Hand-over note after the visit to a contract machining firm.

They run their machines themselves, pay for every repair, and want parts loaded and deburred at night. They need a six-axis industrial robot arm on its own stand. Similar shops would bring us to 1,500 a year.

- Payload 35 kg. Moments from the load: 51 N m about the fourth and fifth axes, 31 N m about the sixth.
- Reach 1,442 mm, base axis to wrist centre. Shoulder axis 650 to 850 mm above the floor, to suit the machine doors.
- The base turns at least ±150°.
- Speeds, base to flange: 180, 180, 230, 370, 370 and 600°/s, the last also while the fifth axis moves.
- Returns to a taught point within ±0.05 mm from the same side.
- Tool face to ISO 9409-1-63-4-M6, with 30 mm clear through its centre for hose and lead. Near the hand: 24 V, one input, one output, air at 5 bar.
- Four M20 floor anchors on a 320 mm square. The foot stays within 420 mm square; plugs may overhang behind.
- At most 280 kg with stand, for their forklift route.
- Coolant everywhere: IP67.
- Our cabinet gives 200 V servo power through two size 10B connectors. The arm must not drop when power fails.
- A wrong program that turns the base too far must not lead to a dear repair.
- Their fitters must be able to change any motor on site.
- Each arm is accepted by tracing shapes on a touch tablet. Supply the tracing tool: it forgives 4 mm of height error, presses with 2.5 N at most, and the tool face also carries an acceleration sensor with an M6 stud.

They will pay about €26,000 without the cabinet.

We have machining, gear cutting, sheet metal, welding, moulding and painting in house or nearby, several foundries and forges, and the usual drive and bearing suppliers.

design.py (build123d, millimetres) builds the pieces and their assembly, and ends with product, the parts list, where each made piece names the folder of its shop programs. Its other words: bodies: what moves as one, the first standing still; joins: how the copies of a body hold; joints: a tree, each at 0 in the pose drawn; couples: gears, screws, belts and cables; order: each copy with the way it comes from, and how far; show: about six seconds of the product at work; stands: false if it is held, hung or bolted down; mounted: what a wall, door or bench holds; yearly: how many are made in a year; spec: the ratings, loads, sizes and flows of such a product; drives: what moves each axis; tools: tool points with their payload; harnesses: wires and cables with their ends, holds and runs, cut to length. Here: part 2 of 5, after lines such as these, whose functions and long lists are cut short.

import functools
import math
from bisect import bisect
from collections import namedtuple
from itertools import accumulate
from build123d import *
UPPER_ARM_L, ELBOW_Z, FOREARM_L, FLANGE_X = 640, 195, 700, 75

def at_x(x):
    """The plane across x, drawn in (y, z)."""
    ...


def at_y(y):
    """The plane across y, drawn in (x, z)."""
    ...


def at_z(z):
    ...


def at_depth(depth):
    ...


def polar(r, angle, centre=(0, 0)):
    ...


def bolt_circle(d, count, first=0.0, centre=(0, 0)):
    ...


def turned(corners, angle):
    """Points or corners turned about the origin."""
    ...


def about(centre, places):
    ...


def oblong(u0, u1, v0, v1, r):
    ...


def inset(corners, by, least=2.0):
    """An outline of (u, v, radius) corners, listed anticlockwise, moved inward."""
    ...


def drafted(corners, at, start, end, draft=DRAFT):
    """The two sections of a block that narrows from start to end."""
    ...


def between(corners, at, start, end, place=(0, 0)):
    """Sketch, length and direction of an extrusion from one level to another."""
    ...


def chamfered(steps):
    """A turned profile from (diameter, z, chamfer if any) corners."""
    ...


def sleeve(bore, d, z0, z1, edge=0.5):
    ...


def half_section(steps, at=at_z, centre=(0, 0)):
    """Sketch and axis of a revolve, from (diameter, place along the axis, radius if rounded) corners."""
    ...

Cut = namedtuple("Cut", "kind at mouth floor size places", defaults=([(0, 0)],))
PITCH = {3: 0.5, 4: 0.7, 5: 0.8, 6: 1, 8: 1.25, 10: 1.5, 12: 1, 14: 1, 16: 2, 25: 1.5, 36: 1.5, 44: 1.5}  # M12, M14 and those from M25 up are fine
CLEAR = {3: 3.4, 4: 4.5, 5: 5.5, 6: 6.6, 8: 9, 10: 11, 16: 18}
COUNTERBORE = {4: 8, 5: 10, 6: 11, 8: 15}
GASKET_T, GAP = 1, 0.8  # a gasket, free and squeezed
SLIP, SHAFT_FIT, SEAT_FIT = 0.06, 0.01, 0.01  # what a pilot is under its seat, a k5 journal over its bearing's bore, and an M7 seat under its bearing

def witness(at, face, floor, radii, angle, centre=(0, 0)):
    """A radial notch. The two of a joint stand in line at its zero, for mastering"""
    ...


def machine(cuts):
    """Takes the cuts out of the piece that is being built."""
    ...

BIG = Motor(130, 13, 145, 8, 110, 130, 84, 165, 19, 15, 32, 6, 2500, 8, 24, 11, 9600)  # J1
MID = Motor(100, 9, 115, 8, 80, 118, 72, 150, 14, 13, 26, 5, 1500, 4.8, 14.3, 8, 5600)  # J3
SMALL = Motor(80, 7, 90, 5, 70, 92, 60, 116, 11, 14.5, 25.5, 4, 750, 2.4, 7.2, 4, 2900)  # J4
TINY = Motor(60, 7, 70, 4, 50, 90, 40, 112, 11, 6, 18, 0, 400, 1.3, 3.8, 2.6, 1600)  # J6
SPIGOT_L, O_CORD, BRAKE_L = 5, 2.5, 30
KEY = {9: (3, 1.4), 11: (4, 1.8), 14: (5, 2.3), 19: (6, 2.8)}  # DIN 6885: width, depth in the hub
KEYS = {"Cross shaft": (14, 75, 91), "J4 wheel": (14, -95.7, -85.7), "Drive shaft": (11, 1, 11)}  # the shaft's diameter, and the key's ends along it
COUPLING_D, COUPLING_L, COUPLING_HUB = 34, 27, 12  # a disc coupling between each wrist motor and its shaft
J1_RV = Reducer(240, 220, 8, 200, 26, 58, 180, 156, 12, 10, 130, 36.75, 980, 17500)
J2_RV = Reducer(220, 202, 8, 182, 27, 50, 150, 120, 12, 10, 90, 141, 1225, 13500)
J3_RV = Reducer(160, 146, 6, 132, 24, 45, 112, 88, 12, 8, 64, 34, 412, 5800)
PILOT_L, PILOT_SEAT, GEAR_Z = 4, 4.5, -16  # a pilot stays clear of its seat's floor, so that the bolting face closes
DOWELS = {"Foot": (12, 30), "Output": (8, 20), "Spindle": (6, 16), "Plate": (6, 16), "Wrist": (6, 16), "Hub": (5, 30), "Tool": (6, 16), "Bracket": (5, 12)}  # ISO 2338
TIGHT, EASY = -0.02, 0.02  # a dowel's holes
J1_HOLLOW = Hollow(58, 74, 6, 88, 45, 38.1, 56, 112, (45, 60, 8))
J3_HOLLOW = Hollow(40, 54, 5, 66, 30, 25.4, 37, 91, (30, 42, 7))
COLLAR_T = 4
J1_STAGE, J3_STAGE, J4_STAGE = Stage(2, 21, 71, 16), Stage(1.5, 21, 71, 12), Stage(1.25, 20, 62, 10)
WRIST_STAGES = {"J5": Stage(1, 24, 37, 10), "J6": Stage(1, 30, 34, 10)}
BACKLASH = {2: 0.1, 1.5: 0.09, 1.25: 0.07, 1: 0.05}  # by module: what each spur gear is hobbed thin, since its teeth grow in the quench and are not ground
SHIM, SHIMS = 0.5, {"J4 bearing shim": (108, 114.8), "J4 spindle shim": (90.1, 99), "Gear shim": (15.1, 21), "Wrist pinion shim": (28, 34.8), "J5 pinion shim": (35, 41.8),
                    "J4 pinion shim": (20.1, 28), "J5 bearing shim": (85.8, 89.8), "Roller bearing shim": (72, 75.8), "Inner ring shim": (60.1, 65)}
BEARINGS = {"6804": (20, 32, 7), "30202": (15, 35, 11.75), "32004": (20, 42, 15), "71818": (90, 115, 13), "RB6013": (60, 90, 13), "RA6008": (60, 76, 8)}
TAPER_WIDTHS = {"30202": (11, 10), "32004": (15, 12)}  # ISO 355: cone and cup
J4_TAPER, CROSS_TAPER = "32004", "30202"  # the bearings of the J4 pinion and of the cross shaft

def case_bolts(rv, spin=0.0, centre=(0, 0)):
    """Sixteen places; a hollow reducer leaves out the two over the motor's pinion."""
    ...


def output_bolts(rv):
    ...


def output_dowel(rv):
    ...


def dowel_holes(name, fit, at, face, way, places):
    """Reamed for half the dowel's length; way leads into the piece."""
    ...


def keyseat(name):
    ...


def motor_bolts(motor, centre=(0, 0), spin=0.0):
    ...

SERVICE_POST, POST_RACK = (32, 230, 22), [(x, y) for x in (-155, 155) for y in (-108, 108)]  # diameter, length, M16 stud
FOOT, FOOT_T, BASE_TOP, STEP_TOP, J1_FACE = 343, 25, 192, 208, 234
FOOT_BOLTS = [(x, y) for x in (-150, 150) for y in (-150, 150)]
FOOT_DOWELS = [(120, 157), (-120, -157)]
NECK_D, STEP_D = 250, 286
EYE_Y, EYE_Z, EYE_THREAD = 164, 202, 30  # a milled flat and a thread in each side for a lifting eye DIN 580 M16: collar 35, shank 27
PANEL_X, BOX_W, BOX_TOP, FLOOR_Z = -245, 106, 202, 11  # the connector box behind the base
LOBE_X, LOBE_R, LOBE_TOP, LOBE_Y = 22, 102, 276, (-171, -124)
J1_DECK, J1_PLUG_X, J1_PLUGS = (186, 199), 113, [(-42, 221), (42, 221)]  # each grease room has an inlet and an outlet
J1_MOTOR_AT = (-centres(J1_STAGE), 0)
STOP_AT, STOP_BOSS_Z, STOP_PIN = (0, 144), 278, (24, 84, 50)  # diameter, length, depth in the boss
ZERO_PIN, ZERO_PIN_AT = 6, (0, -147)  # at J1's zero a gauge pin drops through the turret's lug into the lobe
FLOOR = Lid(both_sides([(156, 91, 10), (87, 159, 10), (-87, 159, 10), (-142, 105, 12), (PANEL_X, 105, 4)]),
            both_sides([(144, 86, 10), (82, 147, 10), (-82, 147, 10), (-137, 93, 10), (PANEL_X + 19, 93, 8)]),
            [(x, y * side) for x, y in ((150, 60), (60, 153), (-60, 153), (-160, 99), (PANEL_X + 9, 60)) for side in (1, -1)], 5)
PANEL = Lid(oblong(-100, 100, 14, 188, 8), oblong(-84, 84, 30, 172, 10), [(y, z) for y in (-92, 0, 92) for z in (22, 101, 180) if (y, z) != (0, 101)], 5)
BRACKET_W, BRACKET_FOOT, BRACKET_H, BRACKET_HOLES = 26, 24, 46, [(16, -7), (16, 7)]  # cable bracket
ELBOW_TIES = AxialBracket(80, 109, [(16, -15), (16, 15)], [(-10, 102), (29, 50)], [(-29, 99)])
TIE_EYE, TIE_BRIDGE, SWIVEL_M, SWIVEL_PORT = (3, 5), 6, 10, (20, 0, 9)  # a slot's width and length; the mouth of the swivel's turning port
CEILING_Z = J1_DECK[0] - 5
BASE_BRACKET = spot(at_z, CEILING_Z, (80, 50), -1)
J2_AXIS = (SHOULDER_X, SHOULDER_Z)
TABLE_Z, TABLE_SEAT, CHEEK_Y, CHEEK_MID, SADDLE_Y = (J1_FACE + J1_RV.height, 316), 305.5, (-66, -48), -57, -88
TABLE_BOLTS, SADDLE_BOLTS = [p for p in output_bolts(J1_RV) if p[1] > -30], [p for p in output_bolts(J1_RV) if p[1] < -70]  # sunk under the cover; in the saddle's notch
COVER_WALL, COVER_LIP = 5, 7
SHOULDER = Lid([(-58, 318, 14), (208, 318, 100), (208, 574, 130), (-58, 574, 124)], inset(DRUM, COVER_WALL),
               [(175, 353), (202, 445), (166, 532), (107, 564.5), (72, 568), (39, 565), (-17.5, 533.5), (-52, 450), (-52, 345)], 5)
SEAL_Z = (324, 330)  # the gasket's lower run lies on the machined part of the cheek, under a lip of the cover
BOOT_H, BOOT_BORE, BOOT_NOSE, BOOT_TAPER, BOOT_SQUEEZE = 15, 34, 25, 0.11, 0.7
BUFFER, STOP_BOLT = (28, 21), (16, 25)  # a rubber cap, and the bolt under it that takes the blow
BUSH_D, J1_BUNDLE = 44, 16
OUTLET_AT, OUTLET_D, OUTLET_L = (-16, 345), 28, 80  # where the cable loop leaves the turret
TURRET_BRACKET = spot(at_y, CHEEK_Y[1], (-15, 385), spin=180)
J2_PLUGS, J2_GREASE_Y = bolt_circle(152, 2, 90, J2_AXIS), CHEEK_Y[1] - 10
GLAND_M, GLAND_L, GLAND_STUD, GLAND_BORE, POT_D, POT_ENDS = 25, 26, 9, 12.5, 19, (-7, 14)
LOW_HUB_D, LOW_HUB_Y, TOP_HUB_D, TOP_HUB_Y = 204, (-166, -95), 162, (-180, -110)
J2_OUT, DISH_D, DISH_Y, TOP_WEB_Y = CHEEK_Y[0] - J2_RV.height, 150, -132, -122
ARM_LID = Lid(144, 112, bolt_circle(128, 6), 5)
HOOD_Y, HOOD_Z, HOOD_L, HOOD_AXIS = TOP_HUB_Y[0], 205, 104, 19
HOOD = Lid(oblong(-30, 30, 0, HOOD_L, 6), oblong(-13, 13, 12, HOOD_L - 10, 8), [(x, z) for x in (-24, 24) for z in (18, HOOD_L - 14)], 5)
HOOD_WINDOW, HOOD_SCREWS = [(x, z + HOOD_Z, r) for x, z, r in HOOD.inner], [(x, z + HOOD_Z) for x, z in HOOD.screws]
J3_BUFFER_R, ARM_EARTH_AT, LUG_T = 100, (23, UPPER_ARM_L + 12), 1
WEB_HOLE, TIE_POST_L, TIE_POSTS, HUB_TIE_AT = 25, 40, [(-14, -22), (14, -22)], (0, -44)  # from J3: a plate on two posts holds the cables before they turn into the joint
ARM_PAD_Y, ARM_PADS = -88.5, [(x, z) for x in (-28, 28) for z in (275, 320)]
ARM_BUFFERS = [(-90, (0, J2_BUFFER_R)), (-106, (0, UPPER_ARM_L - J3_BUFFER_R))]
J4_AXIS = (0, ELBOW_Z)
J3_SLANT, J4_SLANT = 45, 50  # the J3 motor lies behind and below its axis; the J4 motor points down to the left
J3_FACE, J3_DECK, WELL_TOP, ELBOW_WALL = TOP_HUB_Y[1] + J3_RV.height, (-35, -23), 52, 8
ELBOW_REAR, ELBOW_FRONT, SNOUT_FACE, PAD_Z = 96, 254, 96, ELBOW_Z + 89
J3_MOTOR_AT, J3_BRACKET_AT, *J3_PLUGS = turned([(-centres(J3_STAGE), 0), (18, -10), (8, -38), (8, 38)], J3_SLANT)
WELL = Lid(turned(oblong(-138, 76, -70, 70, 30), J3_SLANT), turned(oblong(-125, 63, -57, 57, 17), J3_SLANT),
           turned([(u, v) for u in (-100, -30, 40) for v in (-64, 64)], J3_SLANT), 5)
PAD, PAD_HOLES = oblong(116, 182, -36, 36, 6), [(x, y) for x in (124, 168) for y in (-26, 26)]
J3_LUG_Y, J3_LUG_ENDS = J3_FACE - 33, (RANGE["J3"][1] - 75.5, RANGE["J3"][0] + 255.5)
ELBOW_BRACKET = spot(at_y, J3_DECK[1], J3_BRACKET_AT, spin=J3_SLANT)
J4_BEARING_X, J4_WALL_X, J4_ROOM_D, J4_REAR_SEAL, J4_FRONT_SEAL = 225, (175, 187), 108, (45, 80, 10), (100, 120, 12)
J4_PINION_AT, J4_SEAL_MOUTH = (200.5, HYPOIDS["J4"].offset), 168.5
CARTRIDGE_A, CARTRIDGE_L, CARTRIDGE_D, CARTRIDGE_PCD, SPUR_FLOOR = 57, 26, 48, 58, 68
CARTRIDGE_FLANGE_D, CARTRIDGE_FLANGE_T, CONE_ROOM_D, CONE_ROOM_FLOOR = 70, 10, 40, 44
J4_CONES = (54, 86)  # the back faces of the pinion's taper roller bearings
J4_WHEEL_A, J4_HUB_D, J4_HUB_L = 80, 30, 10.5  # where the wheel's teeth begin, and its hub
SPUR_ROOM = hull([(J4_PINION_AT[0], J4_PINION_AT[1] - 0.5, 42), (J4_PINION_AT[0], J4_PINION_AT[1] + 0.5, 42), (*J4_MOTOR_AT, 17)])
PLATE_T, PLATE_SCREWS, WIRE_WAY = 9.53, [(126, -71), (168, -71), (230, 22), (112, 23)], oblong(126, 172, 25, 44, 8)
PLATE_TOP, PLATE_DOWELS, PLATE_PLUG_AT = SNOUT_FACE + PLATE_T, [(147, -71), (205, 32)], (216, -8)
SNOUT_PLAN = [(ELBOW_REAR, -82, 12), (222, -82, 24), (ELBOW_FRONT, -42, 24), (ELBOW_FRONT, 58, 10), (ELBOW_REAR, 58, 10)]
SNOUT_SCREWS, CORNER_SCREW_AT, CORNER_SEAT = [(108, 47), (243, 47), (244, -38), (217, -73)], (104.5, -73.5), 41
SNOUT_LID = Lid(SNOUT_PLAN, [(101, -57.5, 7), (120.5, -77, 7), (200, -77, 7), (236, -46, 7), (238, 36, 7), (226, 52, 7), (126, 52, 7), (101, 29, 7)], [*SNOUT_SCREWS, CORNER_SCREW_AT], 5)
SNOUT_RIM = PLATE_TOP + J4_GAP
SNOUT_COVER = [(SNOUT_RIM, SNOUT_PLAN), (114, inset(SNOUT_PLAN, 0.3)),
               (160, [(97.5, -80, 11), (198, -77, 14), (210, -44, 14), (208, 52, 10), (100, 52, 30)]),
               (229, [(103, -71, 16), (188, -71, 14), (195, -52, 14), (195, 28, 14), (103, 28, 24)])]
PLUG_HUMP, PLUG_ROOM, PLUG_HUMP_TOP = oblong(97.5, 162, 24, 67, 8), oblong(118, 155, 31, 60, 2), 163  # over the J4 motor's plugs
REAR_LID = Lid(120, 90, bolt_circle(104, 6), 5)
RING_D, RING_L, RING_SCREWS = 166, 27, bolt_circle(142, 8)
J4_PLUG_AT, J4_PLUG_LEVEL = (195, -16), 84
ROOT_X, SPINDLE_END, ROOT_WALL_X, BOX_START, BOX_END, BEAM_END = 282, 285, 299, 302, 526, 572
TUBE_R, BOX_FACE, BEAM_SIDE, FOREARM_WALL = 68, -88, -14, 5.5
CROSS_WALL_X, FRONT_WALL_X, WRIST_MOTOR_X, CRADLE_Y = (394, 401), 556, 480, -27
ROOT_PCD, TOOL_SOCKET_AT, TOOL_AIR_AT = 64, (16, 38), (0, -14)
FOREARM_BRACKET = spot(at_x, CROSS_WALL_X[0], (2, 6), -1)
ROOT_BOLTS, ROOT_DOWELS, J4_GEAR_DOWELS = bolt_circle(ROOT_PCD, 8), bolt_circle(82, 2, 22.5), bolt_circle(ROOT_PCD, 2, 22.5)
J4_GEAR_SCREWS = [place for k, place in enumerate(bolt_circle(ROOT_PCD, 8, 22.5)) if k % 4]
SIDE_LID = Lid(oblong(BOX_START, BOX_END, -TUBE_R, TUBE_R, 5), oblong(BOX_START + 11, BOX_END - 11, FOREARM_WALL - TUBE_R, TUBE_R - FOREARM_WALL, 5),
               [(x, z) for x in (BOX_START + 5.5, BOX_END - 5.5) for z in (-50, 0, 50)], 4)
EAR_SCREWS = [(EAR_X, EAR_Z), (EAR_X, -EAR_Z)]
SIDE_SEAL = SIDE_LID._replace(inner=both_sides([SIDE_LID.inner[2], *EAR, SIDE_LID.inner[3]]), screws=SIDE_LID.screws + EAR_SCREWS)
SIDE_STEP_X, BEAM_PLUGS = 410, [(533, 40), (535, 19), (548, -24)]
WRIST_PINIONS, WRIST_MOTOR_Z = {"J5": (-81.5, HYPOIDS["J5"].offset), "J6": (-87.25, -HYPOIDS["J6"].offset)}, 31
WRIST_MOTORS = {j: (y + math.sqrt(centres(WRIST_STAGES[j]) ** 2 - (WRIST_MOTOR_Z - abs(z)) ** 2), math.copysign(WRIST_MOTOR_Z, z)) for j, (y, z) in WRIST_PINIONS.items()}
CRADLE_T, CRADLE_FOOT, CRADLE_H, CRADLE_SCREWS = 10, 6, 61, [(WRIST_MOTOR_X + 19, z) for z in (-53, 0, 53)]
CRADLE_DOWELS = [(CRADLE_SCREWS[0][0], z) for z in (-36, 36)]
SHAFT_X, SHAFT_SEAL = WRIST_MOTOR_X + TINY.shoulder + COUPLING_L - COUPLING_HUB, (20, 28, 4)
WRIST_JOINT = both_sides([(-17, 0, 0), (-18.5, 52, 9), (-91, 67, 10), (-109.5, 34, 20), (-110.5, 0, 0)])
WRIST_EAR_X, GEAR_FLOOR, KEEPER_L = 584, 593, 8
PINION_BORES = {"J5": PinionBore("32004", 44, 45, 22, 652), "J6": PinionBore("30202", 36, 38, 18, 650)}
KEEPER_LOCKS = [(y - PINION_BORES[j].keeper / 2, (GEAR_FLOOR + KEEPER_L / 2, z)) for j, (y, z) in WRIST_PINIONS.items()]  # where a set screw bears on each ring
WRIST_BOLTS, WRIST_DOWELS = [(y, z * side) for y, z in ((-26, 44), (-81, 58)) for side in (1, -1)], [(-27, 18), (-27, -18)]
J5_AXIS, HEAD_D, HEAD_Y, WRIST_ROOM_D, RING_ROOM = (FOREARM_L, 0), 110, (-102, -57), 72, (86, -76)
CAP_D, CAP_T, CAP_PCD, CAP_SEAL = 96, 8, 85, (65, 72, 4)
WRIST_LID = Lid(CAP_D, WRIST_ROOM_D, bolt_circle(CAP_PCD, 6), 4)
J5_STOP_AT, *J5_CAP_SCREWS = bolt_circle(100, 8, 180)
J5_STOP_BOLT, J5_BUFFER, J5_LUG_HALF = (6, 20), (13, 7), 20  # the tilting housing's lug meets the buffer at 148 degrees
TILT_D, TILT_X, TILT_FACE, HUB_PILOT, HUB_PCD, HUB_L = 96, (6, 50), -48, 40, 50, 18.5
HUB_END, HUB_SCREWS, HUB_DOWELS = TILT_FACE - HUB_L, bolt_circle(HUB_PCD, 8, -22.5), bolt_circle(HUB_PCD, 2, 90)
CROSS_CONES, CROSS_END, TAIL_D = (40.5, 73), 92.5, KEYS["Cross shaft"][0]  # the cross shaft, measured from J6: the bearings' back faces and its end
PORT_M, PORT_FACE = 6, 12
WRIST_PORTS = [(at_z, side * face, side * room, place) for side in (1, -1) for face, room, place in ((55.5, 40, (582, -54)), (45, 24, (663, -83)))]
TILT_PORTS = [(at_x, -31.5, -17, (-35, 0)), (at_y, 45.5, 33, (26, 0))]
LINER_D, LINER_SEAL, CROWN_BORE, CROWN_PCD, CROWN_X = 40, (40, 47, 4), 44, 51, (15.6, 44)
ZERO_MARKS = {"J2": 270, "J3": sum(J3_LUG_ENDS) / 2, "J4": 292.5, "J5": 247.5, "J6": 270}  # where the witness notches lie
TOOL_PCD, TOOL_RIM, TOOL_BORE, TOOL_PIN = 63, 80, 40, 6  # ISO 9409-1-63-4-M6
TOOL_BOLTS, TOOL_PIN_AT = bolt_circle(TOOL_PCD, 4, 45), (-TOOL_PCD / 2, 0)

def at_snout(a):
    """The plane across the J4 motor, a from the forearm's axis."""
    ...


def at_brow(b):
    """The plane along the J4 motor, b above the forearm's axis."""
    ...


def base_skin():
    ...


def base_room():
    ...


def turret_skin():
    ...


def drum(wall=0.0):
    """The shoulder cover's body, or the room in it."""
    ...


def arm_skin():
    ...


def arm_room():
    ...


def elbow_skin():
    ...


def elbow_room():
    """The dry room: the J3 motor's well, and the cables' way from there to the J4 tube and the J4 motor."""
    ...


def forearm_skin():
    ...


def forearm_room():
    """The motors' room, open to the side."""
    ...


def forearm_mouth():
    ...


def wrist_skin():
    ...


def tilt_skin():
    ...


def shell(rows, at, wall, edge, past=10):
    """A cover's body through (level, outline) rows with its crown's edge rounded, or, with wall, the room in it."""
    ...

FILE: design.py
# Each cover as cast, with stock on its rim: the body, and the room in it.
def shoulder_cover_casting(stock=0.0):
    face = CHEEK_Y[1] + GAP
    with BuildPart() as cover:
        add(drum())
        loft(drafted(SHOULDER.outer, at_y, face - stock, face + COVER_LIP), ruled=True)
    with BuildPart() as room:
        add(drum(COVER_WALL))
        extrude(*between(oblong(-50, 150, TABLE_Z[1], SEAL_Z[1], 0), at_y, face - 12, face + COVER_LIP), mode=Mode.SUBTRACT)
    return cover.part, room.part


def j3_cover_casting(stock=0.0):
    face = WELL_TOP + GAP
    rows = [(face, inset(WELL.outer, 11)), (112, inset(WELL.outer, 12.5)), (135, turned(oblong(-120, 52, -55, 55, 20), J3_SLANT))]
    with BuildPart() as cover:
        add(shell(rows, at_y, 0, 8))
        loft(drafted(WELL.outer, at_y, face - stock, face + COVER_LIP), ruled=True)
    return cover.part, shell(rows, at_y, COVER_WALL, 8)


def j4_cover_casting(stock=0.0):
    face = SNOUT_COVER[0][0]
    with BuildPart() as room:
        add(shell(SNOUT_COVER, at_depth, COVER_WALL, 6))
        extrude(*between(PLUG_ROOM, at_depth, face + COVER_LIP, PLUG_HUMP_TOP - COVER_WALL))
        for place in SNOUT_SCREWS:
            revolve(*half_section([(0, face - 12), (20, face - 12), (24, face + 70), (0, face + 90)], at_depth, place), mode=Mode.SUBTRACT)
        revolve(*half_section([(0, face - 12), (20, face - 12), (26, SNOUT_COVER[-1][0]), (0, SNOUT_COVER[-1][0])], at_depth, CORNER_SCREW_AT), mode=Mode.SUBTRACT)
    with BuildPart() as cover:
        add(shell([(face - stock, SNOUT_PLAN), *SNOUT_COVER[1:]], at_depth, 0, 6))
        add(shell([(face - stock, PLUG_HUMP), (PLUG_HUMP_TOP, inset(PLUG_HUMP, 1.6))], at_depth, 0, 4))
    return cover.part, room.part


def side_cover_casting(stock=0.0):
    face, x0, x1 = BOX_FACE - GAP, BOX_START + 11, BOX_END - 11
    crown = lambda end, half, high: [(face - 2, oblong(x0 + 66 - half, end, -half, half, 9)), (face - high, oblong(x0 + 69 - half, end - 3, 12 - half, half - 12, 9))]
    with BuildPart() as cover:
        loft(drafted(SIDE_LID.outer, at_y, face + stock, face - COVER_WALL), ruled=True)
        add(shell(crown(x1, 64, 13), at_y, 0, 4))
        add(shell(crown(SIDE_STEP_X, 66, 17), at_y, 0, 4))
    with BuildPart() as room:
        for end, half, deep in ((x1 - 6, 55, 8), (SIDE_STEP_X - 6, 53, 12)):
            add(shell([(face + 4, oblong(x0 + 62 - half, end, -half - 4, half + 4, 6)), (face - deep, oblong(x0 + 64 - half, end - 2, 7 - half, half - 7, 6))], at_y, 0, 3))
        for place in EAR_SCREWS:
            extrude(*between(19, at_y, face + 5, face - 14, place), mode=Mode.SUBTRACT)
    return cover.part, room.part


def hood_casting(stock=0.0):
    """Its face lies on z = 0, and the gland's end at y = 0."""
    with BuildPart() as hood:
        add(shell([(0, oblong(-19, 19, -12, HOOD_L - 2, 10)), (2 * HOOD_AXIS - 1, oblong(-17.5, 17.5, -11, 64, 10))], at_z, 0, 4))
        loft(drafted(oblong(-30, 30, -13, HOOD_L, 6), at_z, -stock, COVER_LIP), ruled=True)
        split(bisect_by=Plane((0, -1.2 * stock, 0), z_dir=(0, -1, 0.01 * stock)), keep=Keep.BOTTOM)
    return hood.part, shell([(-4, oblong(-13.8, 13.8, 10, HOOD_L - 6, 8)), (2 * HOOD_AXIS - 6, oblong(-12.8, 12.8, 11, 61, 8))], at_z, 0, 3)


# ---------------------------------------------------------------- Cast pieces
def reducer_seat(rv, at, face, way, spin=0.0, centre=(0, 0), kind="tap", thread=16):
    """Seat and tapped holes for a reducer's case; way leads into the housing."""
    return [Cut("gland", at, face, face + way * (SPIGOT_L + 0.5), rv.spigot, [centre]), Cut(kind, at, face, face + way * thread, rv.screw, case_bolts(rv, spin, centre))]


def grease_port(at, face, room, place, tapped):
    out = math.copysign(1, face - room)
    return [Cut("spot", at, face + 7 * out, face, PORT_FACE, [place]), Cut("tap", at, face, face - tapped * out, PORT_M, [place]), Cut("drill", at, face, room, PORT_M - PITCH[PORT_M], [place])]


def bracket_screws(bracket, at, holes=BRACKET_HOLES):
    return [tuple(at(0).to_local_coords((bracket * Pos(*p)).position))[:2] for p in holes]


BASE_CUTS = [
    Cut("pocket", at_z, 0, FLOOR_Z, [(x - 12 * (x < PANEL_X), y, 11) for x, y, _ in inset(FLOOR.outer, -1.5)]),
    Cut("pocket", at_z, J1_DECK[0] - 6, J1_DECK[0], about(J1_MOTOR_AT, oblong(-67, 67, -67, 67, 10))),
    Cut("gland", at_z, J1_DECK[0], J1_DECK[0] + SPIGOT_L + 0.5, BIG.spigot, [J1_MOTOR_AT]),
    Cut("recess", at_z, J1_DECK[0], J1_FACE - SPIGOT_L, 52, [J1_MOTOR_AT]),
    Cut("tap", at_z, FLOOR_Z, FLOOR_Z + 11, FLOOR.m, FLOOR.screws),
    Cut("tap", at_z, CEILING_Z, CEILING_Z + 12, 5, bracket_screws(BASE_BRACKET, at_z)),
    dowel_holes("Foot", EASY, at_z, 0, 1, FOOT_DOWELS),
    Cut("drill", at_z, 0, FOOT_T + 2, CLEAR[16], FOOT_BOLTS),
    Cut("spot", at_z, FOOT_T + 2, FOOT_T, 33, FOOT_BOLTS),
    Cut("recess", at_z, J1_FACE, J1_DECK[1], 170),
    *reducer_seat(J1_RV, at_z, J1_FACE, -1, 180),
    Cut("seat", at_z, J1_DECK[1], J1_DECK[1] - J1_HOLLOW.seal[2], J1_HOLLOW.seal[1]),
    Cut("recess", at_z, J1_DECK[1], J1_DECK[0] - 7, J1_HOLLOW.tube + 3),
    Cut("thread", at_z, STEP_TOP, J1_DECK[0], BIG.screw, motor_bolts(BIG, J1_MOTOR_AT)),
    *(Cut("pocket", at_z, STOP_BOSS_Z, EYE_Z - 20, oblong(-30, 30, *sorted((side * EYE_Y, side * (EYE_Y + 21))), 10)) for side in (1, -1)),
    Cut("ream", at_z, STOP_BOSS_Z, STOP_BOSS_Z - STOP_PIN[2], STOP_PIN[0] + EASY, [STOP_AT]),  # bonded, since a press fit would strain the grey iron
    Cut("ream", at_z, LOBE_TOP, LOBE_TOP - 14, ZERO_PIN, [ZERO_PIN_AT]),
    Cut("tap", at_x, PANEL_X, PANEL_X + 11, PANEL.m, PANEL.screws),
    Cut("spot", at_x, NECK_D / 2 + 4, J1_PLUG_X, 19, J1_PLUGS),
    Cut("tap", at_x, J1_PLUG_X, J1_PLUG_X - 16, 10, J1_PLUGS),
    Cut("drill", at_x, J1_PLUG_X, 69, 8.5, J1_PLUGS)]
EYE_CUTS = [Cut("tap", at_y, side * EYE_Y, side * (EYE_Y - EYE_THREAD), 16, [(0, EYE_Z)]) for side in (1, -1)]
TURRET_CUTS = [
    Cut("seat", at_z, TABLE_Z[0], TABLE_Z[0] + PILOT_SEAT, J1_RV.pilot),
    Cut("seat", at_z, TABLE_Z[0] + PILOT_SEAT, TABLE_Z[1] + 1, BUSH_D),
    Cut("drill", at_z, *TABLE_Z, CLEAR[J1_RV.out_screw], TABLE_BOLTS + SADDLE_BOLTS),
    Cut("spot", at_z, 396, TABLE_SEAT, 17.5, TABLE_BOLTS),
    Cut("pocket", at_y, -160, CHEEK_Y[0], oblong(-38.5, 38.5, TABLE_Z[1], 362, 10)),
    Cut("ream", at_z, TABLE_Z[0], TABLE_Z[1] + 0.5, DOWELS["Output"][0] + EASY, output_dowel(J1_RV)),
    Cut("ream", at_z, TABLE_Z[0], TABLE_Z[1] + 0.5, ZERO_PIN, [ZERO_PIN_AT]),
    Cut("recess", at_y, SADDLE_Y, CHEEK_Y[0], J2_RV.d + 6, [J2_AXIS]),
    witness(at_y, SADDLE_Y, SADDLE_Y + 1, (110, 126), ZERO_MARKS["J2"], J2_AXIS),
    *reducer_seat(J2_RV, at_y, CHEEK_Y[0], 1, 0, J2_AXIS, "thread", 18),
    Cut("pocket", at_y, 100, CHEEK_Y[1], oblong(-61, 220, TABLE_Z[1], 586, 10)),
    Cut("pocket", at_y, 90, 66, oblong(-35, 35, TABLE_SEAT, 326, 5)),
    Cut("gland", at_y, CHEEK_Y[1], CHEEK_Y[0] + SPIGOT_L, BIG.spigot, [J2_AXIS]),
    Cut("thread", at_y, CHEEK_Y[0] + SPIGOT_L, CHEEK_Y[1], BIG.screw, motor_bolts(BIG, J2_AXIS)),
    Cut("pocket", at_y, CHEEK_Y[0] + SPIGOT_L, J2_GREASE_Y, about(J2_AXIS, oblong(-7, 7, -83, 83, 6.5))),
    Cut("thread", at_y, J2_GREASE_Y, CHEEK_Y[1], 10, J2_PLUGS),
    Cut("seat", at_y, CHEEK_Y[0], CHEEK_Y[1] + 3, OUTLET_D, [OUTLET_AT]),
    Cut("tap", at_y, CHEEK_Y[1], CHEEK_Y[1] - 13.6, SHOULDER.m, SHOULDER.screws + bracket_screws(TURRET_BRACKET, at_y))]
ARM_CUTS = [
    Cut("recess", at_y, LOW_HUB_Y[1] + 1, J2_OUT, J2_RV.spigot + 6),
    Cut("seat", at_y, J2_OUT, J2_OUT - PILOT_SEAT, J2_RV.pilot),
    Cut("drill", at_y, J2_OUT, DISH_Y - 3, CLEAR[J2_RV.out_screw], output_bolts(J2_RV)),
    Cut("seat", at_y, TOP_HUB_Y[1], TOP_HUB_Y[1] - PILOT_SEAT, J3_RV.pilot, [(0, UPPER_ARM_L)]),
    Cut("drill", at_y, TOP_HUB_Y[1], TOP_WEB_Y - 3, CLEAR[J3_RV.out_screw], about((0, UPPER_ARM_L), output_bolts(J3_RV))),
    dowel_holes("Output", EASY, at_y, J2_OUT, -1, output_dowel(J2_RV)),
    Cut("ream", at_y, TOP_HUB_Y[1], TOP_WEB_Y - 0.5, DOWELS["Output"][0] + EASY, about((0, UPPER_ARM_L), output_dowel(J3_RV))),
    witness(at_y, LOW_HUB_Y[1], LOW_HUB_Y[1] - 4, (98, 106), ZERO_MARKS["J2"]),
    witness(at_y, TOP_HUB_Y[1], TOP_HUB_Y[1] - 4, (77, 85), ZERO_MARKS["J3"], (0, UPPER_ARM_L)),
    *(Cut("tap", at_y, y, y - STOP_BOLT[1] - 3, STOP_BOLT[0], [place]) for y, place in ARM_BUFFERS),
    Cut("tap", at_y, ARM_PAD_Y, ARM_PAD_Y - 6, 6, ARM_PADS),
    Cut("recess", at_y, LOW_HUB_Y[0], DISH_Y, DISH_D),
    Cut("recess", at_y, TOP_HUB_Y[0], TOP_WEB_Y, ARM_LID.inner, [(0, UPPER_ARM_L)]),
    Cut("tap", at_y, TOP_HUB_Y[0], TOP_HUB_Y[0] + 9.5, ARM_LID.m, about((0, UPPER_ARM_L), ARM_LID.screws)),
    Cut("tap", at_y, TOP_WEB_Y, TOP_WEB_Y + 9, 4, [ARM_EARTH_AT]),
    Cut("tap", at_y, TOP_WEB_Y, TOP_WEB_Y + 9, 5, about((0, UPPER_ARM_L), TIE_POSTS)),
    Cut("tap", at_y, HOOD_Y, HOOD_Y + 10, HOOD.m, HOOD_SCREWS)]
ARM_CENTRES = Cut("drill", at_y, TOP_HUB_Y[0], LOW_HUB_Y[1], WEB_HOLE, [(0, 0), (0, UPPER_ARM_L)])  # the cables' way through J3
ELBOW_CUTS = [
    Cut("recess", at_y, J3_FACE, J3_DECK[0], 116),
    *reducer_seat(J3_RV, at_y, J3_FACE, 1, J3_SLANT + 180, thread=15),
    witness(at_y, J3_LUG_Y, J3_LUG_Y + 1, (91, 106), ZERO_MARKS["J3"]),
    Cut("seat", at_y, J3_DECK[0], J3_DECK[0] + J3_HOLLOW.seal[2], J3_HOLLOW.seal[1]),
    Cut("recess", at_y, J3_DECK[0], J3_DECK[1] + 4, J3_HOLLOW.tube + 3),
    Cut("pocket", at_y, J3_DECK[1] + 3, J3_DECK[1], inset(WELL.inner, 2)),
    Cut("gland", at_y, J3_DECK[1], J3_DECK[1] - SPIGOT_L - 0.5, MID.spigot, [J3_MOTOR_AT]),
    Cut("recess", at_y, J3_DECK[1], J3_FACE + 7.5, 40, [J3_MOTOR_AT]),
    Cut("tap", at_y, J3_DECK[1], J3_DECK[1] - 13, MID.screw, motor_bolts(MID, J3_MOTOR_AT, J3_SLANT)),
    Cut("thread", at_y, *J3_DECK, 10, J3_PLUGS),
    Cut("thread", at_y, *J3_DECK, 5, bracket_screws(ELBOW_BRACKET, at_y, ELBOW_TIES.holes)),
    Cut("tap", at_y, WELL_TOP, WELL_TOP - 10, WELL.m, WELL.screws),
    Cut("recess", at_x, ELBOW_FRONT, J4_WALL_X[1], J4_ROOM_D, [J4_AXIS]),
    Cut("seat", at_x, ELBOW_FRONT, J4_BEARING_X - SHIM, BEARINGS["71818"][1], [J4_AXIS]),
    Cut("tap", at_x, ELBOW_FRONT, ELBOW_FRONT - 14, 6, about(J4_AXIS, RING_SCREWS)),
    Cut("recess", at_x, J4_SEAL_MOUTH, J4_WALL_X[1] + 3, J4_REAR_SEAL[1] - 4, [J4_AXIS]),
    Cut("seat", at_x, J4_SEAL_MOUTH, J4_WALL_X[0] + J4_REAR_SEAL[2], J4_REAR_SEAL[1], [J4_AXIS]),
    Cut("tap", at_x, ELBOW_REAR, ELBOW_REAR + 10, REAR_LID.m, about(J4_AXIS, REAR_LID.screws)),
    Cut("pocket", at_snout, SNOUT_FACE, SPUR_FLOOR, SPUR_ROOM),
    Cut("seat", at_snout, SPUR_FLOOR, CARTRIDGE_A - 0.5, CARTRIDGE_D, [J4_PINION_AT]),
    Cut("recess", at_snout, CARTRIDGE_A, CONE_ROOM_FLOOR, CONE_ROOM_D, [J4_PINION_AT]),
    Cut("spot", at_snout, CONE_ROOM_FLOOR + 1, 30, 24, [J4_PINION_AT]),
    Cut("tap", at_snout, SPUR_FLOOR, SPUR_FLOOR - 10, 4, bolt_circle(CARTRIDGE_PCD, 4, 45, J4_PINION_AT)),
    Cut("tap", at_snout, SNOUT_FACE, SNOUT_FACE - 12, 5, PLATE_SCREWS),
    dowel_holes("Plate", TIGHT, at_snout, SNOUT_FACE, -1, PLATE_DOWELS),
    Cut("tap", at_z, PAD_Z, PAD_Z - 12, 8, PAD_HOLES),
    Cut("spot", at_brow, J4_PLUG_LEVEL + 12, J4_PLUG_LEVEL, 19, [J4_PLUG_AT]),
    Cut("thread", at_brow, J4_PLUG_LEVEL, 48, 10, [J4_PLUG_AT])]
FOREARM_CUTS = [
    Cut("pocket", at_y, BOX_FACE - 8, BOX_FACE, oblong(BOX_START - 4, BOX_END + 1, -TUBE_R - 12, TUBE_R + 12, 10)),
    Cut("pocket", at_y, CRADLE_Y - 3, CRADLE_Y, oblong(WRIST_MOTOR_X, BOX_END - 12, -CRADLE_H - 1, CRADLE_H + 1, 6.5)),
    Cut("tap", at_y, CRADLE_Y, CRADLE_Y + 7.3, 5, CRADLE_SCREWS),
    dowel_holes("Bracket", TIGHT, at_y, CRADLE_Y, 1, CRADLE_DOWELS),
    Cut("tap", at_y, BOX_FACE, BOX_FACE + 8, SIDE_LID.m, SIDE_SEAL.screws),
    Cut("thread", at_y, BEAM_SIDE, BEAM_SIDE - 14, 8, BEAM_PLUGS),
    Cut("seat", at_x, ROOT_X, SPINDLE_END, J4_FRONT_SEAL[0]),
    Cut("seat", at_x, SPINDLE_END, ROOT_WALL_X + 1, BUSH_D),
    Cut("thread", at_x, SPINDLE_END, ROOT_WALL_X, 6, ROOT_BOLTS),
    dowel_holes("Spindle", EASY, at_x, SPINDLE_END, 1, ROOT_DOWELS),
    witness(at_x, ROOT_X, ROOT_X + 6, (TUBE_R - 1.5, TUBE_R + 5), ZERO_MARKS["J4"]),
    Cut("drill", at_x, BEAM_END, FRONT_WALL_X, 22, list(WRIST_MOTORS.values())),
    Cut("seat", at_x, BEAM_END, BEAM_END - BEARINGS["6804"][2], BEARINGS["6804"][1] - SEAT_FIT, list(WRIST_MOTORS.values())),
    Cut("seat", at_x, BEAM_END - BEARINGS["6804"][2], BEAM_END - 12, SHAFT_SEAL[1], list(WRIST_MOTORS.values())),
    Cut("tap", at_x, BEAM_END, BEAM_END - 15, 6, WRIST_BOLTS),
    dowel_holes("Wrist", TIGHT, at_x, BEAM_END, -1, WRIST_DOWELS)]
MOUTH_CUTS = [Cut("thread", at_x, *CROSS_WALL_X[::-1], m, places) for m, places in ((14, [TOOL_SOCKET_AT]), (SWIVEL_M, [TOOL_AIR_AT]), (5, bracket_screws(FOREARM_BRACKET, at_x)))]
J5_KEEPER_M = PINION_BORES["J5"].keeper
KEEPER_THREADS = {j: Cut("thread", at_x, GEAR_FLOOR, GEAR_FLOOR + KEEPER_L + 0.5, PINION_BORES[j].keeper, [place]) for j, place in WRIST_PINIONS.items()}

WRIST_CUTS = [
    Cut("recess", at_y, HEAD_Y[1] + 3, HEAD_Y[1], HEAD_D + 1, [J5_AXIS]),
    Cut("recess", at_y, HEAD_Y[1], RING_ROOM[1], RING_ROOM[0], [J5_AXIS]),
    Cut("seat", at_y, HEAD_Y[1], HUB_END - SHIM, BEARINGS["RB6013"][1], [J5_AXIS]),
    Cut("tap", at_y, HEAD_Y[1], HEAD_Y[1] - 10, 4, about(J5_AXIS, J5_CAP_SCREWS)),
    Cut("tap", at_y, HEAD_Y[1], HEAD_Y[1] - 13.5, J5_STOP_BOLT[0], about(J5_AXIS, [J5_STOP_AT])),
    Cut("recess", at_y, HEAD_Y[0] - 8, HEAD_Y[0], CAP_D + 1, [J5_AXIS]),
    Cut("recess", at_y, HEAD_Y[0], RING_ROOM[1] + 1, WRIST_ROOM_D, [J5_AXIS]),
    Cut("tap", at_y, HEAD_Y[0], HEAD_Y[0] + 9, WRIST_LID.m, about(J5_AXIS, WRIST_LID.screws)),
    *(Cut("pocket", at_y, -16, -32, oblong(WRIST_EAR_X, 626, *sorted((side * 35, side * 72)), 3.5)) for side in (1, -1)),
    *(Cut("pocket", at_z, side * 68, side * 52, oblong(WRIST_EAR_X, 630, -112, -71, 5)) for side in (1, -1)),
    *(Cut("recess", at_x, BEAM_END, GEAR_FLOOR, PINION_BORES[j].room, [place]) for j, place in WRIST_PINIONS.items()),
    Cut("recess", at_x, BEAM_END, GEAR_FLOOR, 24, [tuple(sum(pair) / 2 for pair in zip(*WRIST_PINIONS.values()))]),
    *(Cut("recess", at_x, BEAM_END, GEAR_FLOOR - 1, stage.module * (stage.pinion + 5), [WRIST_MOTORS[j]]) for j, stage in WRIST_STAGES.items()),
    *(Cut("seat", at_x, GEAR_FLOOR, PINION_BORES[j].end, BEARINGS[PINION_BORES[j].bearing][1], [place]) for j, place in WRIST_PINIONS.items()),
    Cut("recess", at_x, PINION_BORES["J5"].end, PINION_BORES["J5"].end + 1, SHIMS["J5 pinion shim"][0], [WRIST_PINIONS["J5"]]),
    *(Cut("spot", at_x, PINION_BORES[j].end, 684, PINION_BORES[j].tunnel, [place]) for j, place in WRIST_PINIONS.items()),
    Cut("recess", at_x, GEAR_FLOOR, GEAR_FLOOR + KEEPER_L + 3, J5_KEEPER_M - PITCH[J5_KEEPER_M], [WRIST_PINIONS["J5"]]),
    *KEEPER_THREADS.values(),
    *(cut for port in WRIST_PORTS for cut in grease_port(*port, 14)),
    *(Cut("thread", at_y, WRIST_JOINT[4][0], y + 1, 4, [place]) for y, place in KEEPER_LOCKS),
    Cut("drill", at_x, BEAM_END, WRIST_EAR_X, CLEAR[6], WRIST_BOLTS),
    dowel_holes("Wrist", EASY, at_x, BEAM_END, 1, WRIST_DOWELS)]
TILT_CUTS = [
    Cut("recess", at_x, TILT_X[1], TILT_X[0] + 5, WRIST_ROOM_D - 1),
    Cut("seat", at_x, TILT_X[1], CROWN_X[1] - SHIM, BEARINGS["RA6008"][1]),
    Cut("seat", at_x, TILT_X[0] + 5, TILT_X[0] - 1, LINER_D),
    Cut("tap", at_x, TILT_X[1], TILT_X[1] - 10, 4, WRIST_LID.screws),
    Cut("seat", at_y, TILT_FACE, -24, HUB_PILOT),
    Cut("thread", at_y, TILT_FACE, -33, 5, HUB_SCREWS[:2]),
    Cut("tap", at_y, TILT_FACE, TILT_FACE + 14, 5, HUB_SCREWS[2:]),
    Cut("ream", at_y, TILT_FACE, TILT_FACE + 9, DOWELS["Hub"][0] + EASY, HUB_DOWELS),
    *(Cut("pocket", at_y, TILT_FACE, TILT_FACE + J5_BUFFER[1], oblong(24, 60, *sorted((side * J5_LUG_HALF, side * 44)), 7)) for side in (1, -1)),
    *(cut for port in TILT_PORTS for cut in grease_port(*port, 8)),
    witness(at_y, TILT_FACE, TILT_FACE + 6, (31.5, 39), ZERO_MARKS["J5"])]


def boot_plan(tail, r):
    half = BOOT_NOSE + BOOT_TAPER * (BOOT_NOSE - tail)
    return [(-half, tail, r), (half, tail, r), (BOOT_NOSE, BOOT_NOSE, 12), (-BOOT_NOSE, BOOT_NOSE, 12)]


SHOULDER_COVER_CUTS = [
    Cut("drill", at_y, CHEEK_Y[1] + GAP, CHEEK_Y[1] + GAP + COVER_LIP, CLEAR[SHOULDER.m], SHOULDER.screws),
    Cut("pocket", at_z, TABLE_Z[1], SEAL_Z[1] + 2, inset(boot_plan(CHEEK_Y[1] - 16, 12), BOOT_SQUEEZE))]
J3_COVER_CUTS = [Cut("drill", at_y, WELL_TOP + GAP, WELL_TOP + GAP + COVER_LIP, CLEAR[WELL.m], WELL.screws)]
SCREW_NOTCH = oblong(-6.5, 24, -6.6, 6.6, 6.5)
J4_COVER_CUTS = [
    *(Cut("drill", at_depth, SNOUT_RIM, SNOUT_RIM + seat, CLEAR[SNOUT_LID.m], places) for seat, places in ((COVER_LIP, SNOUT_SCREWS), (CORNER_SEAT, [CORNER_SCREW_AT]))),
    *(Cut("pocket", at_depth, 190, SNOUT_RIM + COVER_LIP, about(place, turned(SCREW_NOTCH, out))) for place, out in zip(SNOUT_SCREWS, (135, 45, -15, -65))),
    Cut("pocket", at_depth, SNOUT_COVER[-1][0], SNOUT_RIM + CORNER_SEAT, about(CORNER_SCREW_AT, turned(SCREW_NOTCH, 225)))]
SIDE_COVER_CUTS = [Cut("drill", at_y, BOX_FACE - GAP, BOX_FACE - GAP - COVER_WALL, CLEAR[SIDE_LID.m], SIDE_SEAL.screws),
                   Cut("spot", at_y, BOX_FACE - 18, BOX_FACE - GAP - COVER_WALL, 9, EAR_SCREWS)]
HOOD_CUTS = [Cut("drill", at_z, 0, COVER_LIP, CLEAR[HOOD.m], HOOD.screws), Cut("thread", at_y, 0, 18, GLAND_M, [(0, HOOD_AXIS)])]


def make_base():
    with BuildPart() as base:
        add(base_skin())
        add(base_room(), mode=Mode.SUBTRACT)
        machine(BASE_CUTS + EYE_CUTS)
    return base.part


def make_turret():
    with BuildPart() as turret:
        add(turret_skin())
        machine(TURRET_CUTS)
    return turret.part


def make_upper_arm():
    with BuildPart() as arm:
        add(arm_skin())
        add(arm_room(), mode=Mode.SUBTRACT)
        machine([*ARM_CUTS, ARM_CENTRES])
    return arm.part


def make_elbow_housing():
    with BuildPart() as housing:
        add(elbow_skin())
        add(elbow_room(), mode=Mode.SUBTRACT)
        machine(ELBOW_CUTS)
    return housing.part


def make_forearm():
    with BuildPart() as forearm:
        add(forearm_skin())
        add(forearm_room(), mode=Mode.SUBTRACT)
        add(forearm_mouth(), mode=Mode.SUBTRACT)
        machine(FOREARM_CUTS + MOUTH_CUTS)
    return forearm.part


def make_wrist_body():
    with BuildPart() as body:
        add(wrist_skin())
        machine(WRIST_CUTS)
    return body.part


def make_tilting_housing():
    with BuildPart() as housing:
        add(tilt_skin())
        machine(TILT_CUTS)
    return housing.part


def cast_cover(body, room, cuts):
    with BuildPart() as cover:
        add(body)
        add(room, mode=Mode.SUBTRACT)
        machine(cuts)
    return cover.part


def make_shoulder_cover():
    return cast_cover(*shoulder_cover_casting(), SHOULDER_COVER_CUTS)


def make_j3_motor_cover():
    return cast_cover(*j3_cover_casting(), J3_COVER_CUTS)


def make_j4_motor_cover():
    return cast_cover(*j4_cover_casting(), J4_COVER_CUTS)


def make_forearm_cover():
    return cast_cover(*side_cover_casting(), SIDE_COVER_CUTS)


def make_cable_hood():
    return cast_cover(*hood_casting(), HOOD_CUTS)


# ---------------------------------------------------------------- Turned pieces
# Profiles are (diameter, z) corners; the holes that follow on the mill stand beside them.
Turned = namedtuple("Turned", "profile cuts", defaults=((),))


def counterbored(top, bottom, m, places, sunk=0.5):
    seat = top - math.copysign(m + sunk, top - bottom)
    return [Cut("drill", at_z, top, bottom, CLEAR[m], places), Cut("spot", at_z, top, seat, COUNTERBORE[m], places)]


def cable_tube(h):
    """Its collar's top lies on z = 0."""
    return Turned(chamfered([(h.bore, -h.length, 0.8), (h.tube, -h.length, 1), (h.tube, -COLLAR_T), (h.collar, -COLLAR_T), (h.collar, 0, 0.5), (h.bore, 0, 1.5)]))


def round_cover(lid, rim, crown, *more):
    d = 2 * math.hypot(*lid.screws[0]) - 2.4 * lid.m
    return Turned([(0, 0), (lid.outer, 0), (lid.outer, rim - 1), (lid.outer - 2, rim), (d, rim), (d - 4 * (crown - rim), crown), (0, crown)], [Cut("drill", at_z, rim, 0, CLEAR[lid.m], lid.screws), *more])


WIDE_TUBE, NARROW_TUBE = cable_tube(J1_HOLLOW), cable_tube(J3_HOLLOW)  # they keep the cables from the grease
WRIST_RIM, WRIST_CROWN = 4, 6
ARM_COVER, REAR_COVER = round_cover(ARM_LID, COVER_WALL, 8), round_cover(REAR_LID, COVER_LIP, 10)
WRIST_COVER = round_cover(WRIST_LID, WRIST_RIM, WRIST_CROWN, Cut("thread", at_z, WRIST_CROWN, 0, PORT_M, bolt_circle(36, 2)))
OUTLET_BORE = GLAND_M - PITCH[GLAND_M]  # the motors' plugs pass it
OUTLET = Turned(chamfered([(OUTLET_BORE, 0, 1), (OUTLET_D + 0.05, 0, 0.6), (OUTLET_D + 0.05, 18), (31, 18), (31, OUTLET_L, 0.5), (OUTLET_BORE, OUTLET_L)]),
                [Cut("thread", at_z, OUTLET_L, OUTLET_L - 13, GLAND_M)])
PIN = Turned(chamfered([(0, 0), (STOP_PIN[0], 0, 1), (*STOP_PIN[:2], 1), (0, STOP_PIN[1])]))
POST_D, POST_L, POST_STUD = SERVICE_POST
POST = Turned(chamfered([(0, -POST_L), (POST_D, -POST_L, 1), (POST_D, 0, 1), (16, 0), (16, POST_STUD, 1), (0, POST_STUD)]),
              [Cut("tap", at_z, -POST_L, 26 - POST_L, 16), Cut("drill", at_y, POST_D / 2 + 1, -POST_D / 2 - 1, 10, [(0, -60)])])  # for a foot bolt, and for a bar to turn it
SPINDLE_L, SPINDLE_JOURNAL = SPINDLE_END - J4_BEARING_X, 2 * BEARINGS["71818"][2] + SHIM
SPINDLE = Turned(chamfered([(J1_HOLLOW.tube - 0.04, -5, 0.5), (52 - SLIP, -5, 0.5), (52 - SLIP, 0), (90 + SHAFT_FIT, 0, 1), (90 + SHAFT_FIT, SPINDLE_JOURNAL),
                            (J4_FRONT_SEAL[0] - SLIP, SPINDLE_JOURNAL), (J4_FRONT_SEAL[0] - SLIP, SPINDLE_L, 1),
                            (J1_HOLLOW.collar + 1, SPINDLE_L), (J1_HOLLOW.collar + 1, SPINDLE_L - COLLAR_T), (J1_HOLLOW.tube - 0.04, SPINDLE_L - COLLAR_T, 0.8)]),
                 [Cut("drill", at_z, SPINDLE_L, 0, 8, ROOT_BOLTS), Cut("tap", at_z, 0, 15, 6, J4_GEAR_SCREWS),
                  dowel_holes("Spindle", TIGHT, at_z, 0, 1, J4_GEAR_DOWELS), dowel_holes("Spindle", TIGHT, at_z, SPINDLE_L, -1, ROOT_DOWELS)])
RING_SEAT = RING_L - J4_FRONT_SEAL[2]
RING = Turned(chamfered([(106, SHIM - 3, 0.5), (115 - SLIP, SHIM - 3, 0.5), (115 - SLIP, 0), (RING_D, 0), (RING_D, 17, 2), (RING_D - 8, 17), (RING_D - 8, RING_L, 1), (J4_FRONT_SEAL[1], RING_L, 1), (J4_FRONT_SEAL[1], RING_SEAT), (106, RING_SEAT)]),
              [*counterbored(RING_L, 0, 6, RING_SCREWS, 3), witness(at_z, RING_L, RING_L - 1, (TUBE_R - 2, RING_D / 2), ZERO_MARKS["J4"])])
CARTRIDGE_LIP = SPUR_FLOOR - CARTRIDGE_A
CARTRIDGE_RIM = CARTRIDGE_LIP + CARTRIDGE_FLANGE_T


def cup_seats(bearing, z0, z1, cones):
    """A bore from z1 back to z0 for two taper roller bearings, back to back."""
    _, d, width = BEARINGS[bearing]
    seat, shoulder, low, high = d - SEAT_FIT, d - 6, cones[0] + width, cones[1] - width
    return [(seat, z1, 0.5), (seat, high), (shoulder, high), (shoulder, low), (seat, low), (seat, z0, 0.5)]


def cone_spacer(bearing, cones):
    """It takes the clamping force past the rollers, and is ground to the length that preloads them."""
    bore = BEARINGS[bearing][0]
    return Turned(sleeve(bore + 0.1, bore + 5, 0, cones[1] - cones[0] - 2 * TAPER_WIDTHS[bearing][0], 0.2))


def keeper_ring(bore):
    """It bears on the cup alone, and has holes for a pin spanner."""
    way_through, recess, m = BEARINGS[bore.bearing][0] + 6, BEARINGS[bore.bearing][1] - 7, bore.keeper
    return Turned(chamfered([(way_through, 0, 0.5), (m, 0, 0.7), (m, KEEPER_L, 0.7), (recess, KEEPER_L), (recess, KEEPER_L - 2), (way_through, KEEPER_L - 2)]),
                  [Cut("spot", at_z, 0, 4, 3, bolt_circle(recess, 4))])


def bearing_cap(d, bearing, recess, places, mark, *more):
    seat = BEARINGS[bearing][1]
    return Turned(chamfered([(seat, 0, 0.3), (d, 0), (d, CAP_T, 0.5), (CAP_SEAL[1], CAP_T, 0.5), (CAP_SEAL[1], recess + SHIM), (seat, recess + SHIM)]),
                  [*counterbored(CAP_T, 0, 4, places), witness(at_z, CAP_T, CAP_T - 0.6, (38, d / 2 + 3), mark), *more])


CARTRIDGE = Turned(chamfered([(CARTRIDGE_D - SLIP, 0, 0.5), (CARTRIDGE_D - SLIP, CARTRIDGE_LIP), (CARTRIDGE_FLANGE_D, CARTRIDGE_LIP), (CARTRIDGE_FLANGE_D, CARTRIDGE_RIM, 0.5),
                              (CARTRIDGE_D, CARTRIDGE_RIM), (CARTRIDGE_D, CARTRIDGE_L, 0.5), *cup_seats(J4_TAPER, 0, CARTRIDGE_L, [a - CARTRIDGE_A for a in J4_CONES])]),
                   counterbored(CARTRIDGE_RIM, CARTRIDGE_LIP, 4, bolt_circle(CARTRIDGE_PCD, 4, 45)))
J4_SPACER, CROSS_SPACER = cone_spacer(J4_TAPER, J4_CONES), cone_spacer(CROSS_TAPER, CROSS_CONES)
J5_CAP = bearing_cap(HEAD_D, "RB6013", HUB_END + BEARINGS["RB6013"][2] - HEAD_Y[1], J5_CAP_SCREWS, -ZERO_MARKS["J5"],
                     Cut("drill", at_z, CAP_T, 0, CLEAR[J5_STOP_BOLT[0]], [J5_STOP_AT]))
CAP = bearing_cap(CAP_D, "RA6008", CROWN_X[1] + BEARINGS["RA6008"][2] - TILT_X[1], WRIST_LID.screws, ZERO_MARKS["J6"])
HUB_LAND = HUB_L - BEARINGS["RB6013"][2] - SHIM
HUB = Turned(chamfered([(HUB_PILOT - 0.02, -6, 0.5), (HUB_PILOT - 0.02, 0), (CAP_SEAL[0], 0, 0.5), (CAP_SEAL[0], HUB_LAND), (60 + SHAFT_FIT, HUB_LAND), (60 + SHAFT_FIT, HUB_L, 0.5),
                        (HUB_PILOT + 0.02, HUB_L), (HUB_PILOT + 0.02, HUB_L + 5, 0.5), *cup_seats(CROSS_TAPER, -6, HUB_L + 5, [y + TILT_FACE for y in CROSS_CONES])]),
             [Cut("drill", at_z, HUB_L, 0, CLEAR[5], HUB_SCREWS), Cut("ream", at_z, HUB_L, -0.5, DOWELS["Hub"][0] + TIGHT, HUB_DOWELS)])
KEEPERS = {j: keeper_ring(bore) for j, bore in PINION_BORES.items()}
FLANGE_L = FLANGE_X - CROWN_X[1]
TOOL_FLANGE = Turned(chamfered([(TOOL_BORE, -4), (CROWN_BORE - SLIP, -4, 0.5), (CROWN_BORE - SLIP, 0), (60 + SHAFT_FIT, 0, 0.5), (60 + SHAFT_FIT, 8 + SHIM), (CAP_SEAL[0], 8 + SHIM, 0.5), (CAP_SEAL[0], 16), (TOOL_RIM, 16), (TOOL_RIM, FLANGE_L, 0.5), (TOOL_BORE, FLANGE_L, 0.5)]),
                     [*counterbored(FLANGE_L, 0, 4, bolt_circle(CROWN_PCD, 8, 22.5)), Cut("tap", at_z, FLANGE_L, FLANGE_L - 10, 6, TOOL_BOLTS), Cut("ream", at_z, FLANGE_L, FLANGE_L - 8, TOOL_PIN, [TOOL_PIN_AT]),
                      witness(at_z, FLANGE_L, 15.5, (TOOL_RIM / 2 - 1.5, TOOL_RIM / 2 + 5), ZERO_MARKS["J6"])])
LINER_FIT = LINER_D + 0.08  # stays tight when the aluminium is warm; the collar keeps it in
LINER = Turned(chamfered([(36, 0, 1), (LINER_FIT, 0, 0.4), (LINER_FIT, 5), (44, 5), (44, 7.5), (LINER_D, 7.5), (LINER_D, 18, 0.8), (36, 18, 0.5)]))


def turned_piece(piece):
    with BuildPart() as part:
        revolve(*half_section(piece.profile))
        machine(piece.cuts)
    return part.part


def make_wide_cable_tube():
    return turned_piece(WIDE_TUBE)


def make_narrow_cable_tube():
    return turned_piece(NARROW_TUBE)


def make_arm_cover():
    return turned_piece(ARM_COVER)


def make_elbow_rear_cover():
    return turned_piece(REAR_COVER)


def make_wrist_cover():
    return turned_piece(WRIST_COVER)


def make_cable_outlet():
    return turned_piece(OUTLET)


def make_j4_spindle():
    return turned_piece(SPINDLE)


def make_forearm_ring():
    return turned_piece(RING)


def make_j4_cartridge():
    return turned_piece(CARTRIDGE)


def make_bearing_cap():
    return turned_piece(CAP)


def make_j5_hub():
    return turned_piece(HUB)


def make_j5_bearing_cap():
    return turned_piece(J5_CAP)


def make_bearing_keeper():
    return turned_piece(KEEPERS["J6"])


def make_j5_bearing_keeper():
    return turned_piece(KEEPERS["J5"])


def make_j4_pinion_spacer():
    return turned_piece(J4_SPACER)


def make_cross_shaft_spacer():
    return turned_piece(CROSS_SPACER)


def make_stop_pin():
    return turned_piece(PIN)


def make_service_post():
    return turned_piece(POST)


def make_tool_flange():
    return turned_piece(TOOL_FLANGE)


def make_wrist_liner():
    return turned_piece(LINER)


# ---------------------------------------------------------------- Gears
# A spur gear: its turned blank, module, teeth, where they start and end, and the shaft that it is keyed to.
Gear = namedtuple("Gear", "blank module teeth span keyed", defaults=(0,))
PRESSURE_ANGLE = math.radians(20)


def tip_d(module, teeth):
    return module * (teeth + 2)


def pinion_gear(stage, motor):
    return Gear(Turned(sleeve(motor.shaft, tip_d(stage.module, stage.pinion), 0, stage.width + 2)), stage.module, stage.pinion, (0, stage.width + 2), motor.shaft)


def centre_gear(stage, h):
    blank = Turned(sleeve(h.pilot, tip_d(stage.module, stage.wheel), 0, stage.width), counterbored(stage.width, 0, h.screw, bolt_circle(h.pcd, 6)))
    return Gear(blank, stage.module, stage.wheel, (0, stage.width))


def hub_wheel(stage, bore, hub_d, hub_l):
    d, top = tip_d(stage.module, stage.wheel), hub_l + stage.width
    return Gear(Turned(chamfered([(bore, 0, 0.3), (hub_d, 0), (hub_d, hub_l), (d, hub_l, 0.4), (d, top, 0.4), (bore, top, 0.3)])), stage.module, stage.wheel, (hub_l, top), bore)


def dished_wheel(stage, bore, dish_d, dish, hub_d, hub_l):
    """Its toothed rim reaches back over the bearing that its hub bears on."""
    d, top = tip_d(stage.module, stage.wheel), dish + hub_l
    profile = [(bore, dish, 0.3), (dish_d, dish, 1), (dish_d, 0, 0.5), (d, 0, 0.4), (d, stage.width, 0.4), (hub_d, stage.width, 1), (hub_d, top, 4), (bore, top, 0.3)]
    return Gear(Turned(chamfered(profile)), stage.module, stage.wheel, (0, stage.width), bore)


J1_PINION, J3_PINION, J4_PINION = pinion_gear(J1_STAGE, BIG), pinion_gear(J3_STAGE, MID), pinion_gear(J4_STAGE, SMALL)
J1_GEAR, J3_GEAR = centre_gear(J1_STAGE, J1_HOLLOW), centre_gear(J3_STAGE, J3_HOLLOW)
J4_WHEEL = dished_wheel(J4_STAGE, KEYS["J4 wheel"][0], CARTRIDGE_D + 4, J4_CONES[1] - J4_WHEEL_A, J4_HUB_D, J4_HUB_L)
WRIST_WHEELS = {j: hub_wheel(stage, 11, 20, 4) for j, stage in WRIST_STAGES.items()}
SHAFT_SEAT, WHEEL_FACE = BEAM_END - SHAFT_X, GEAR_FLOOR - WRIST_WHEELS["J5"].span[1]


def drive_shaft(stage):
    d, span = tip_d(stage.module, stage.pinion), (SHAFT_SEAT + 6, SHAFT_SEAT + 8 + stage.width)
    collar, end = min(22, stage.module * (stage.pinion - 2.6)), COUPLING_HUB + 1  # the hob runs out over the collar
    profile = [(0, 0), (TINY.shaft, 0, 0.5), (TINY.shaft, end), (19, end + 4), (19, SHAFT_SEAT - 17), (20 + SHAFT_FIT, SHAFT_SEAT - 15), (20 + SHAFT_FIT, SHAFT_SEAT),
               (collar, SHAFT_SEAT), (collar, span[0]), (d, span[0], 0.4), (d, span[1], 0.4), (0, span[1])]
    return Gear(Turned(chamfered(profile), [keyseat("Drive shaft")]), stage.module, stage.pinion, span)


DRIVE_SHAFTS = {j: drive_shaft(stage) for j, stage in WRIST_STAGES.items()}


def gap_angle(module, teeth, backlash, r):
    """Half the angle of an involute gap at a radius."""
    pitch, involute = module * teeth / 2, lambda a: math.tan(a) - a
    return math.degrees((math.pi * module / 2 + backlash) / (2 * pitch) - involute(PRESSURE_ANGLE) + involute(math.acos(min(pitch * math.cos(PRESSURE_ANGLE) / r, 1))))


def tooth_gap(module, teeth):
    """The sketch of one involute gap, centred on +x."""
    pitch, half = module * teeth / 2, functools.partial(gap_angle, module, teeth, BACKLASH[module])
    base, root, top = pitch * math.cos(PRESSURE_ANGLE), pitch - 1.25 * module, pitch + 1.3 * module
    radii = [max(base, root) + (top - max(base, root)) * k / 4 for k in range(5)]
    with BuildSketch() as gap:
        with BuildLine():
            for side in (1, -1):
                Spline([polar(r, side * half(r)) for r in radii])
            Polyline([polar(r, side * half(r)) for side in (1, -1) for r in sorted({root, radii[0]})[::-side]])
            Line(polar(top, half(top)), polar(top, -half(top)))
        make_face()
    return gap.face()


def spur_gear(gear):
    gap = tooth_gap(gear.module, gear.teeth)
    with BuildPart() as part:
        revolve(*half_section(gear.blank.profile))
        machine(gear.blank.cuts)
        if gear.keyed:
            width, depth = KEY[gear.keyed]
            extrude(*between(oblong(0, gear.keyed / 2 + depth, -width / 2, width / 2, 0), at_z, 0, max(z for _, z in gear.blank.profile)), mode=Mode.SUBTRACT)
        with BuildSketch(at_z(gear.span[0])):
            with PolarLocations(0, gear.teeth, 180 / gear.teeth):
                add(gap)
        extrude(amount=gear.span[1] - gear.span[0], mode=Mode.SUBTRACT)
    return part.part


def make_j1_pinion():
    return spur_gear(J1_PINION)


def make_j1_centre_gear():
    return spur_gear(J1_GEAR)


def make_j3_pinion():
    return spur_gear(J3_PINION)
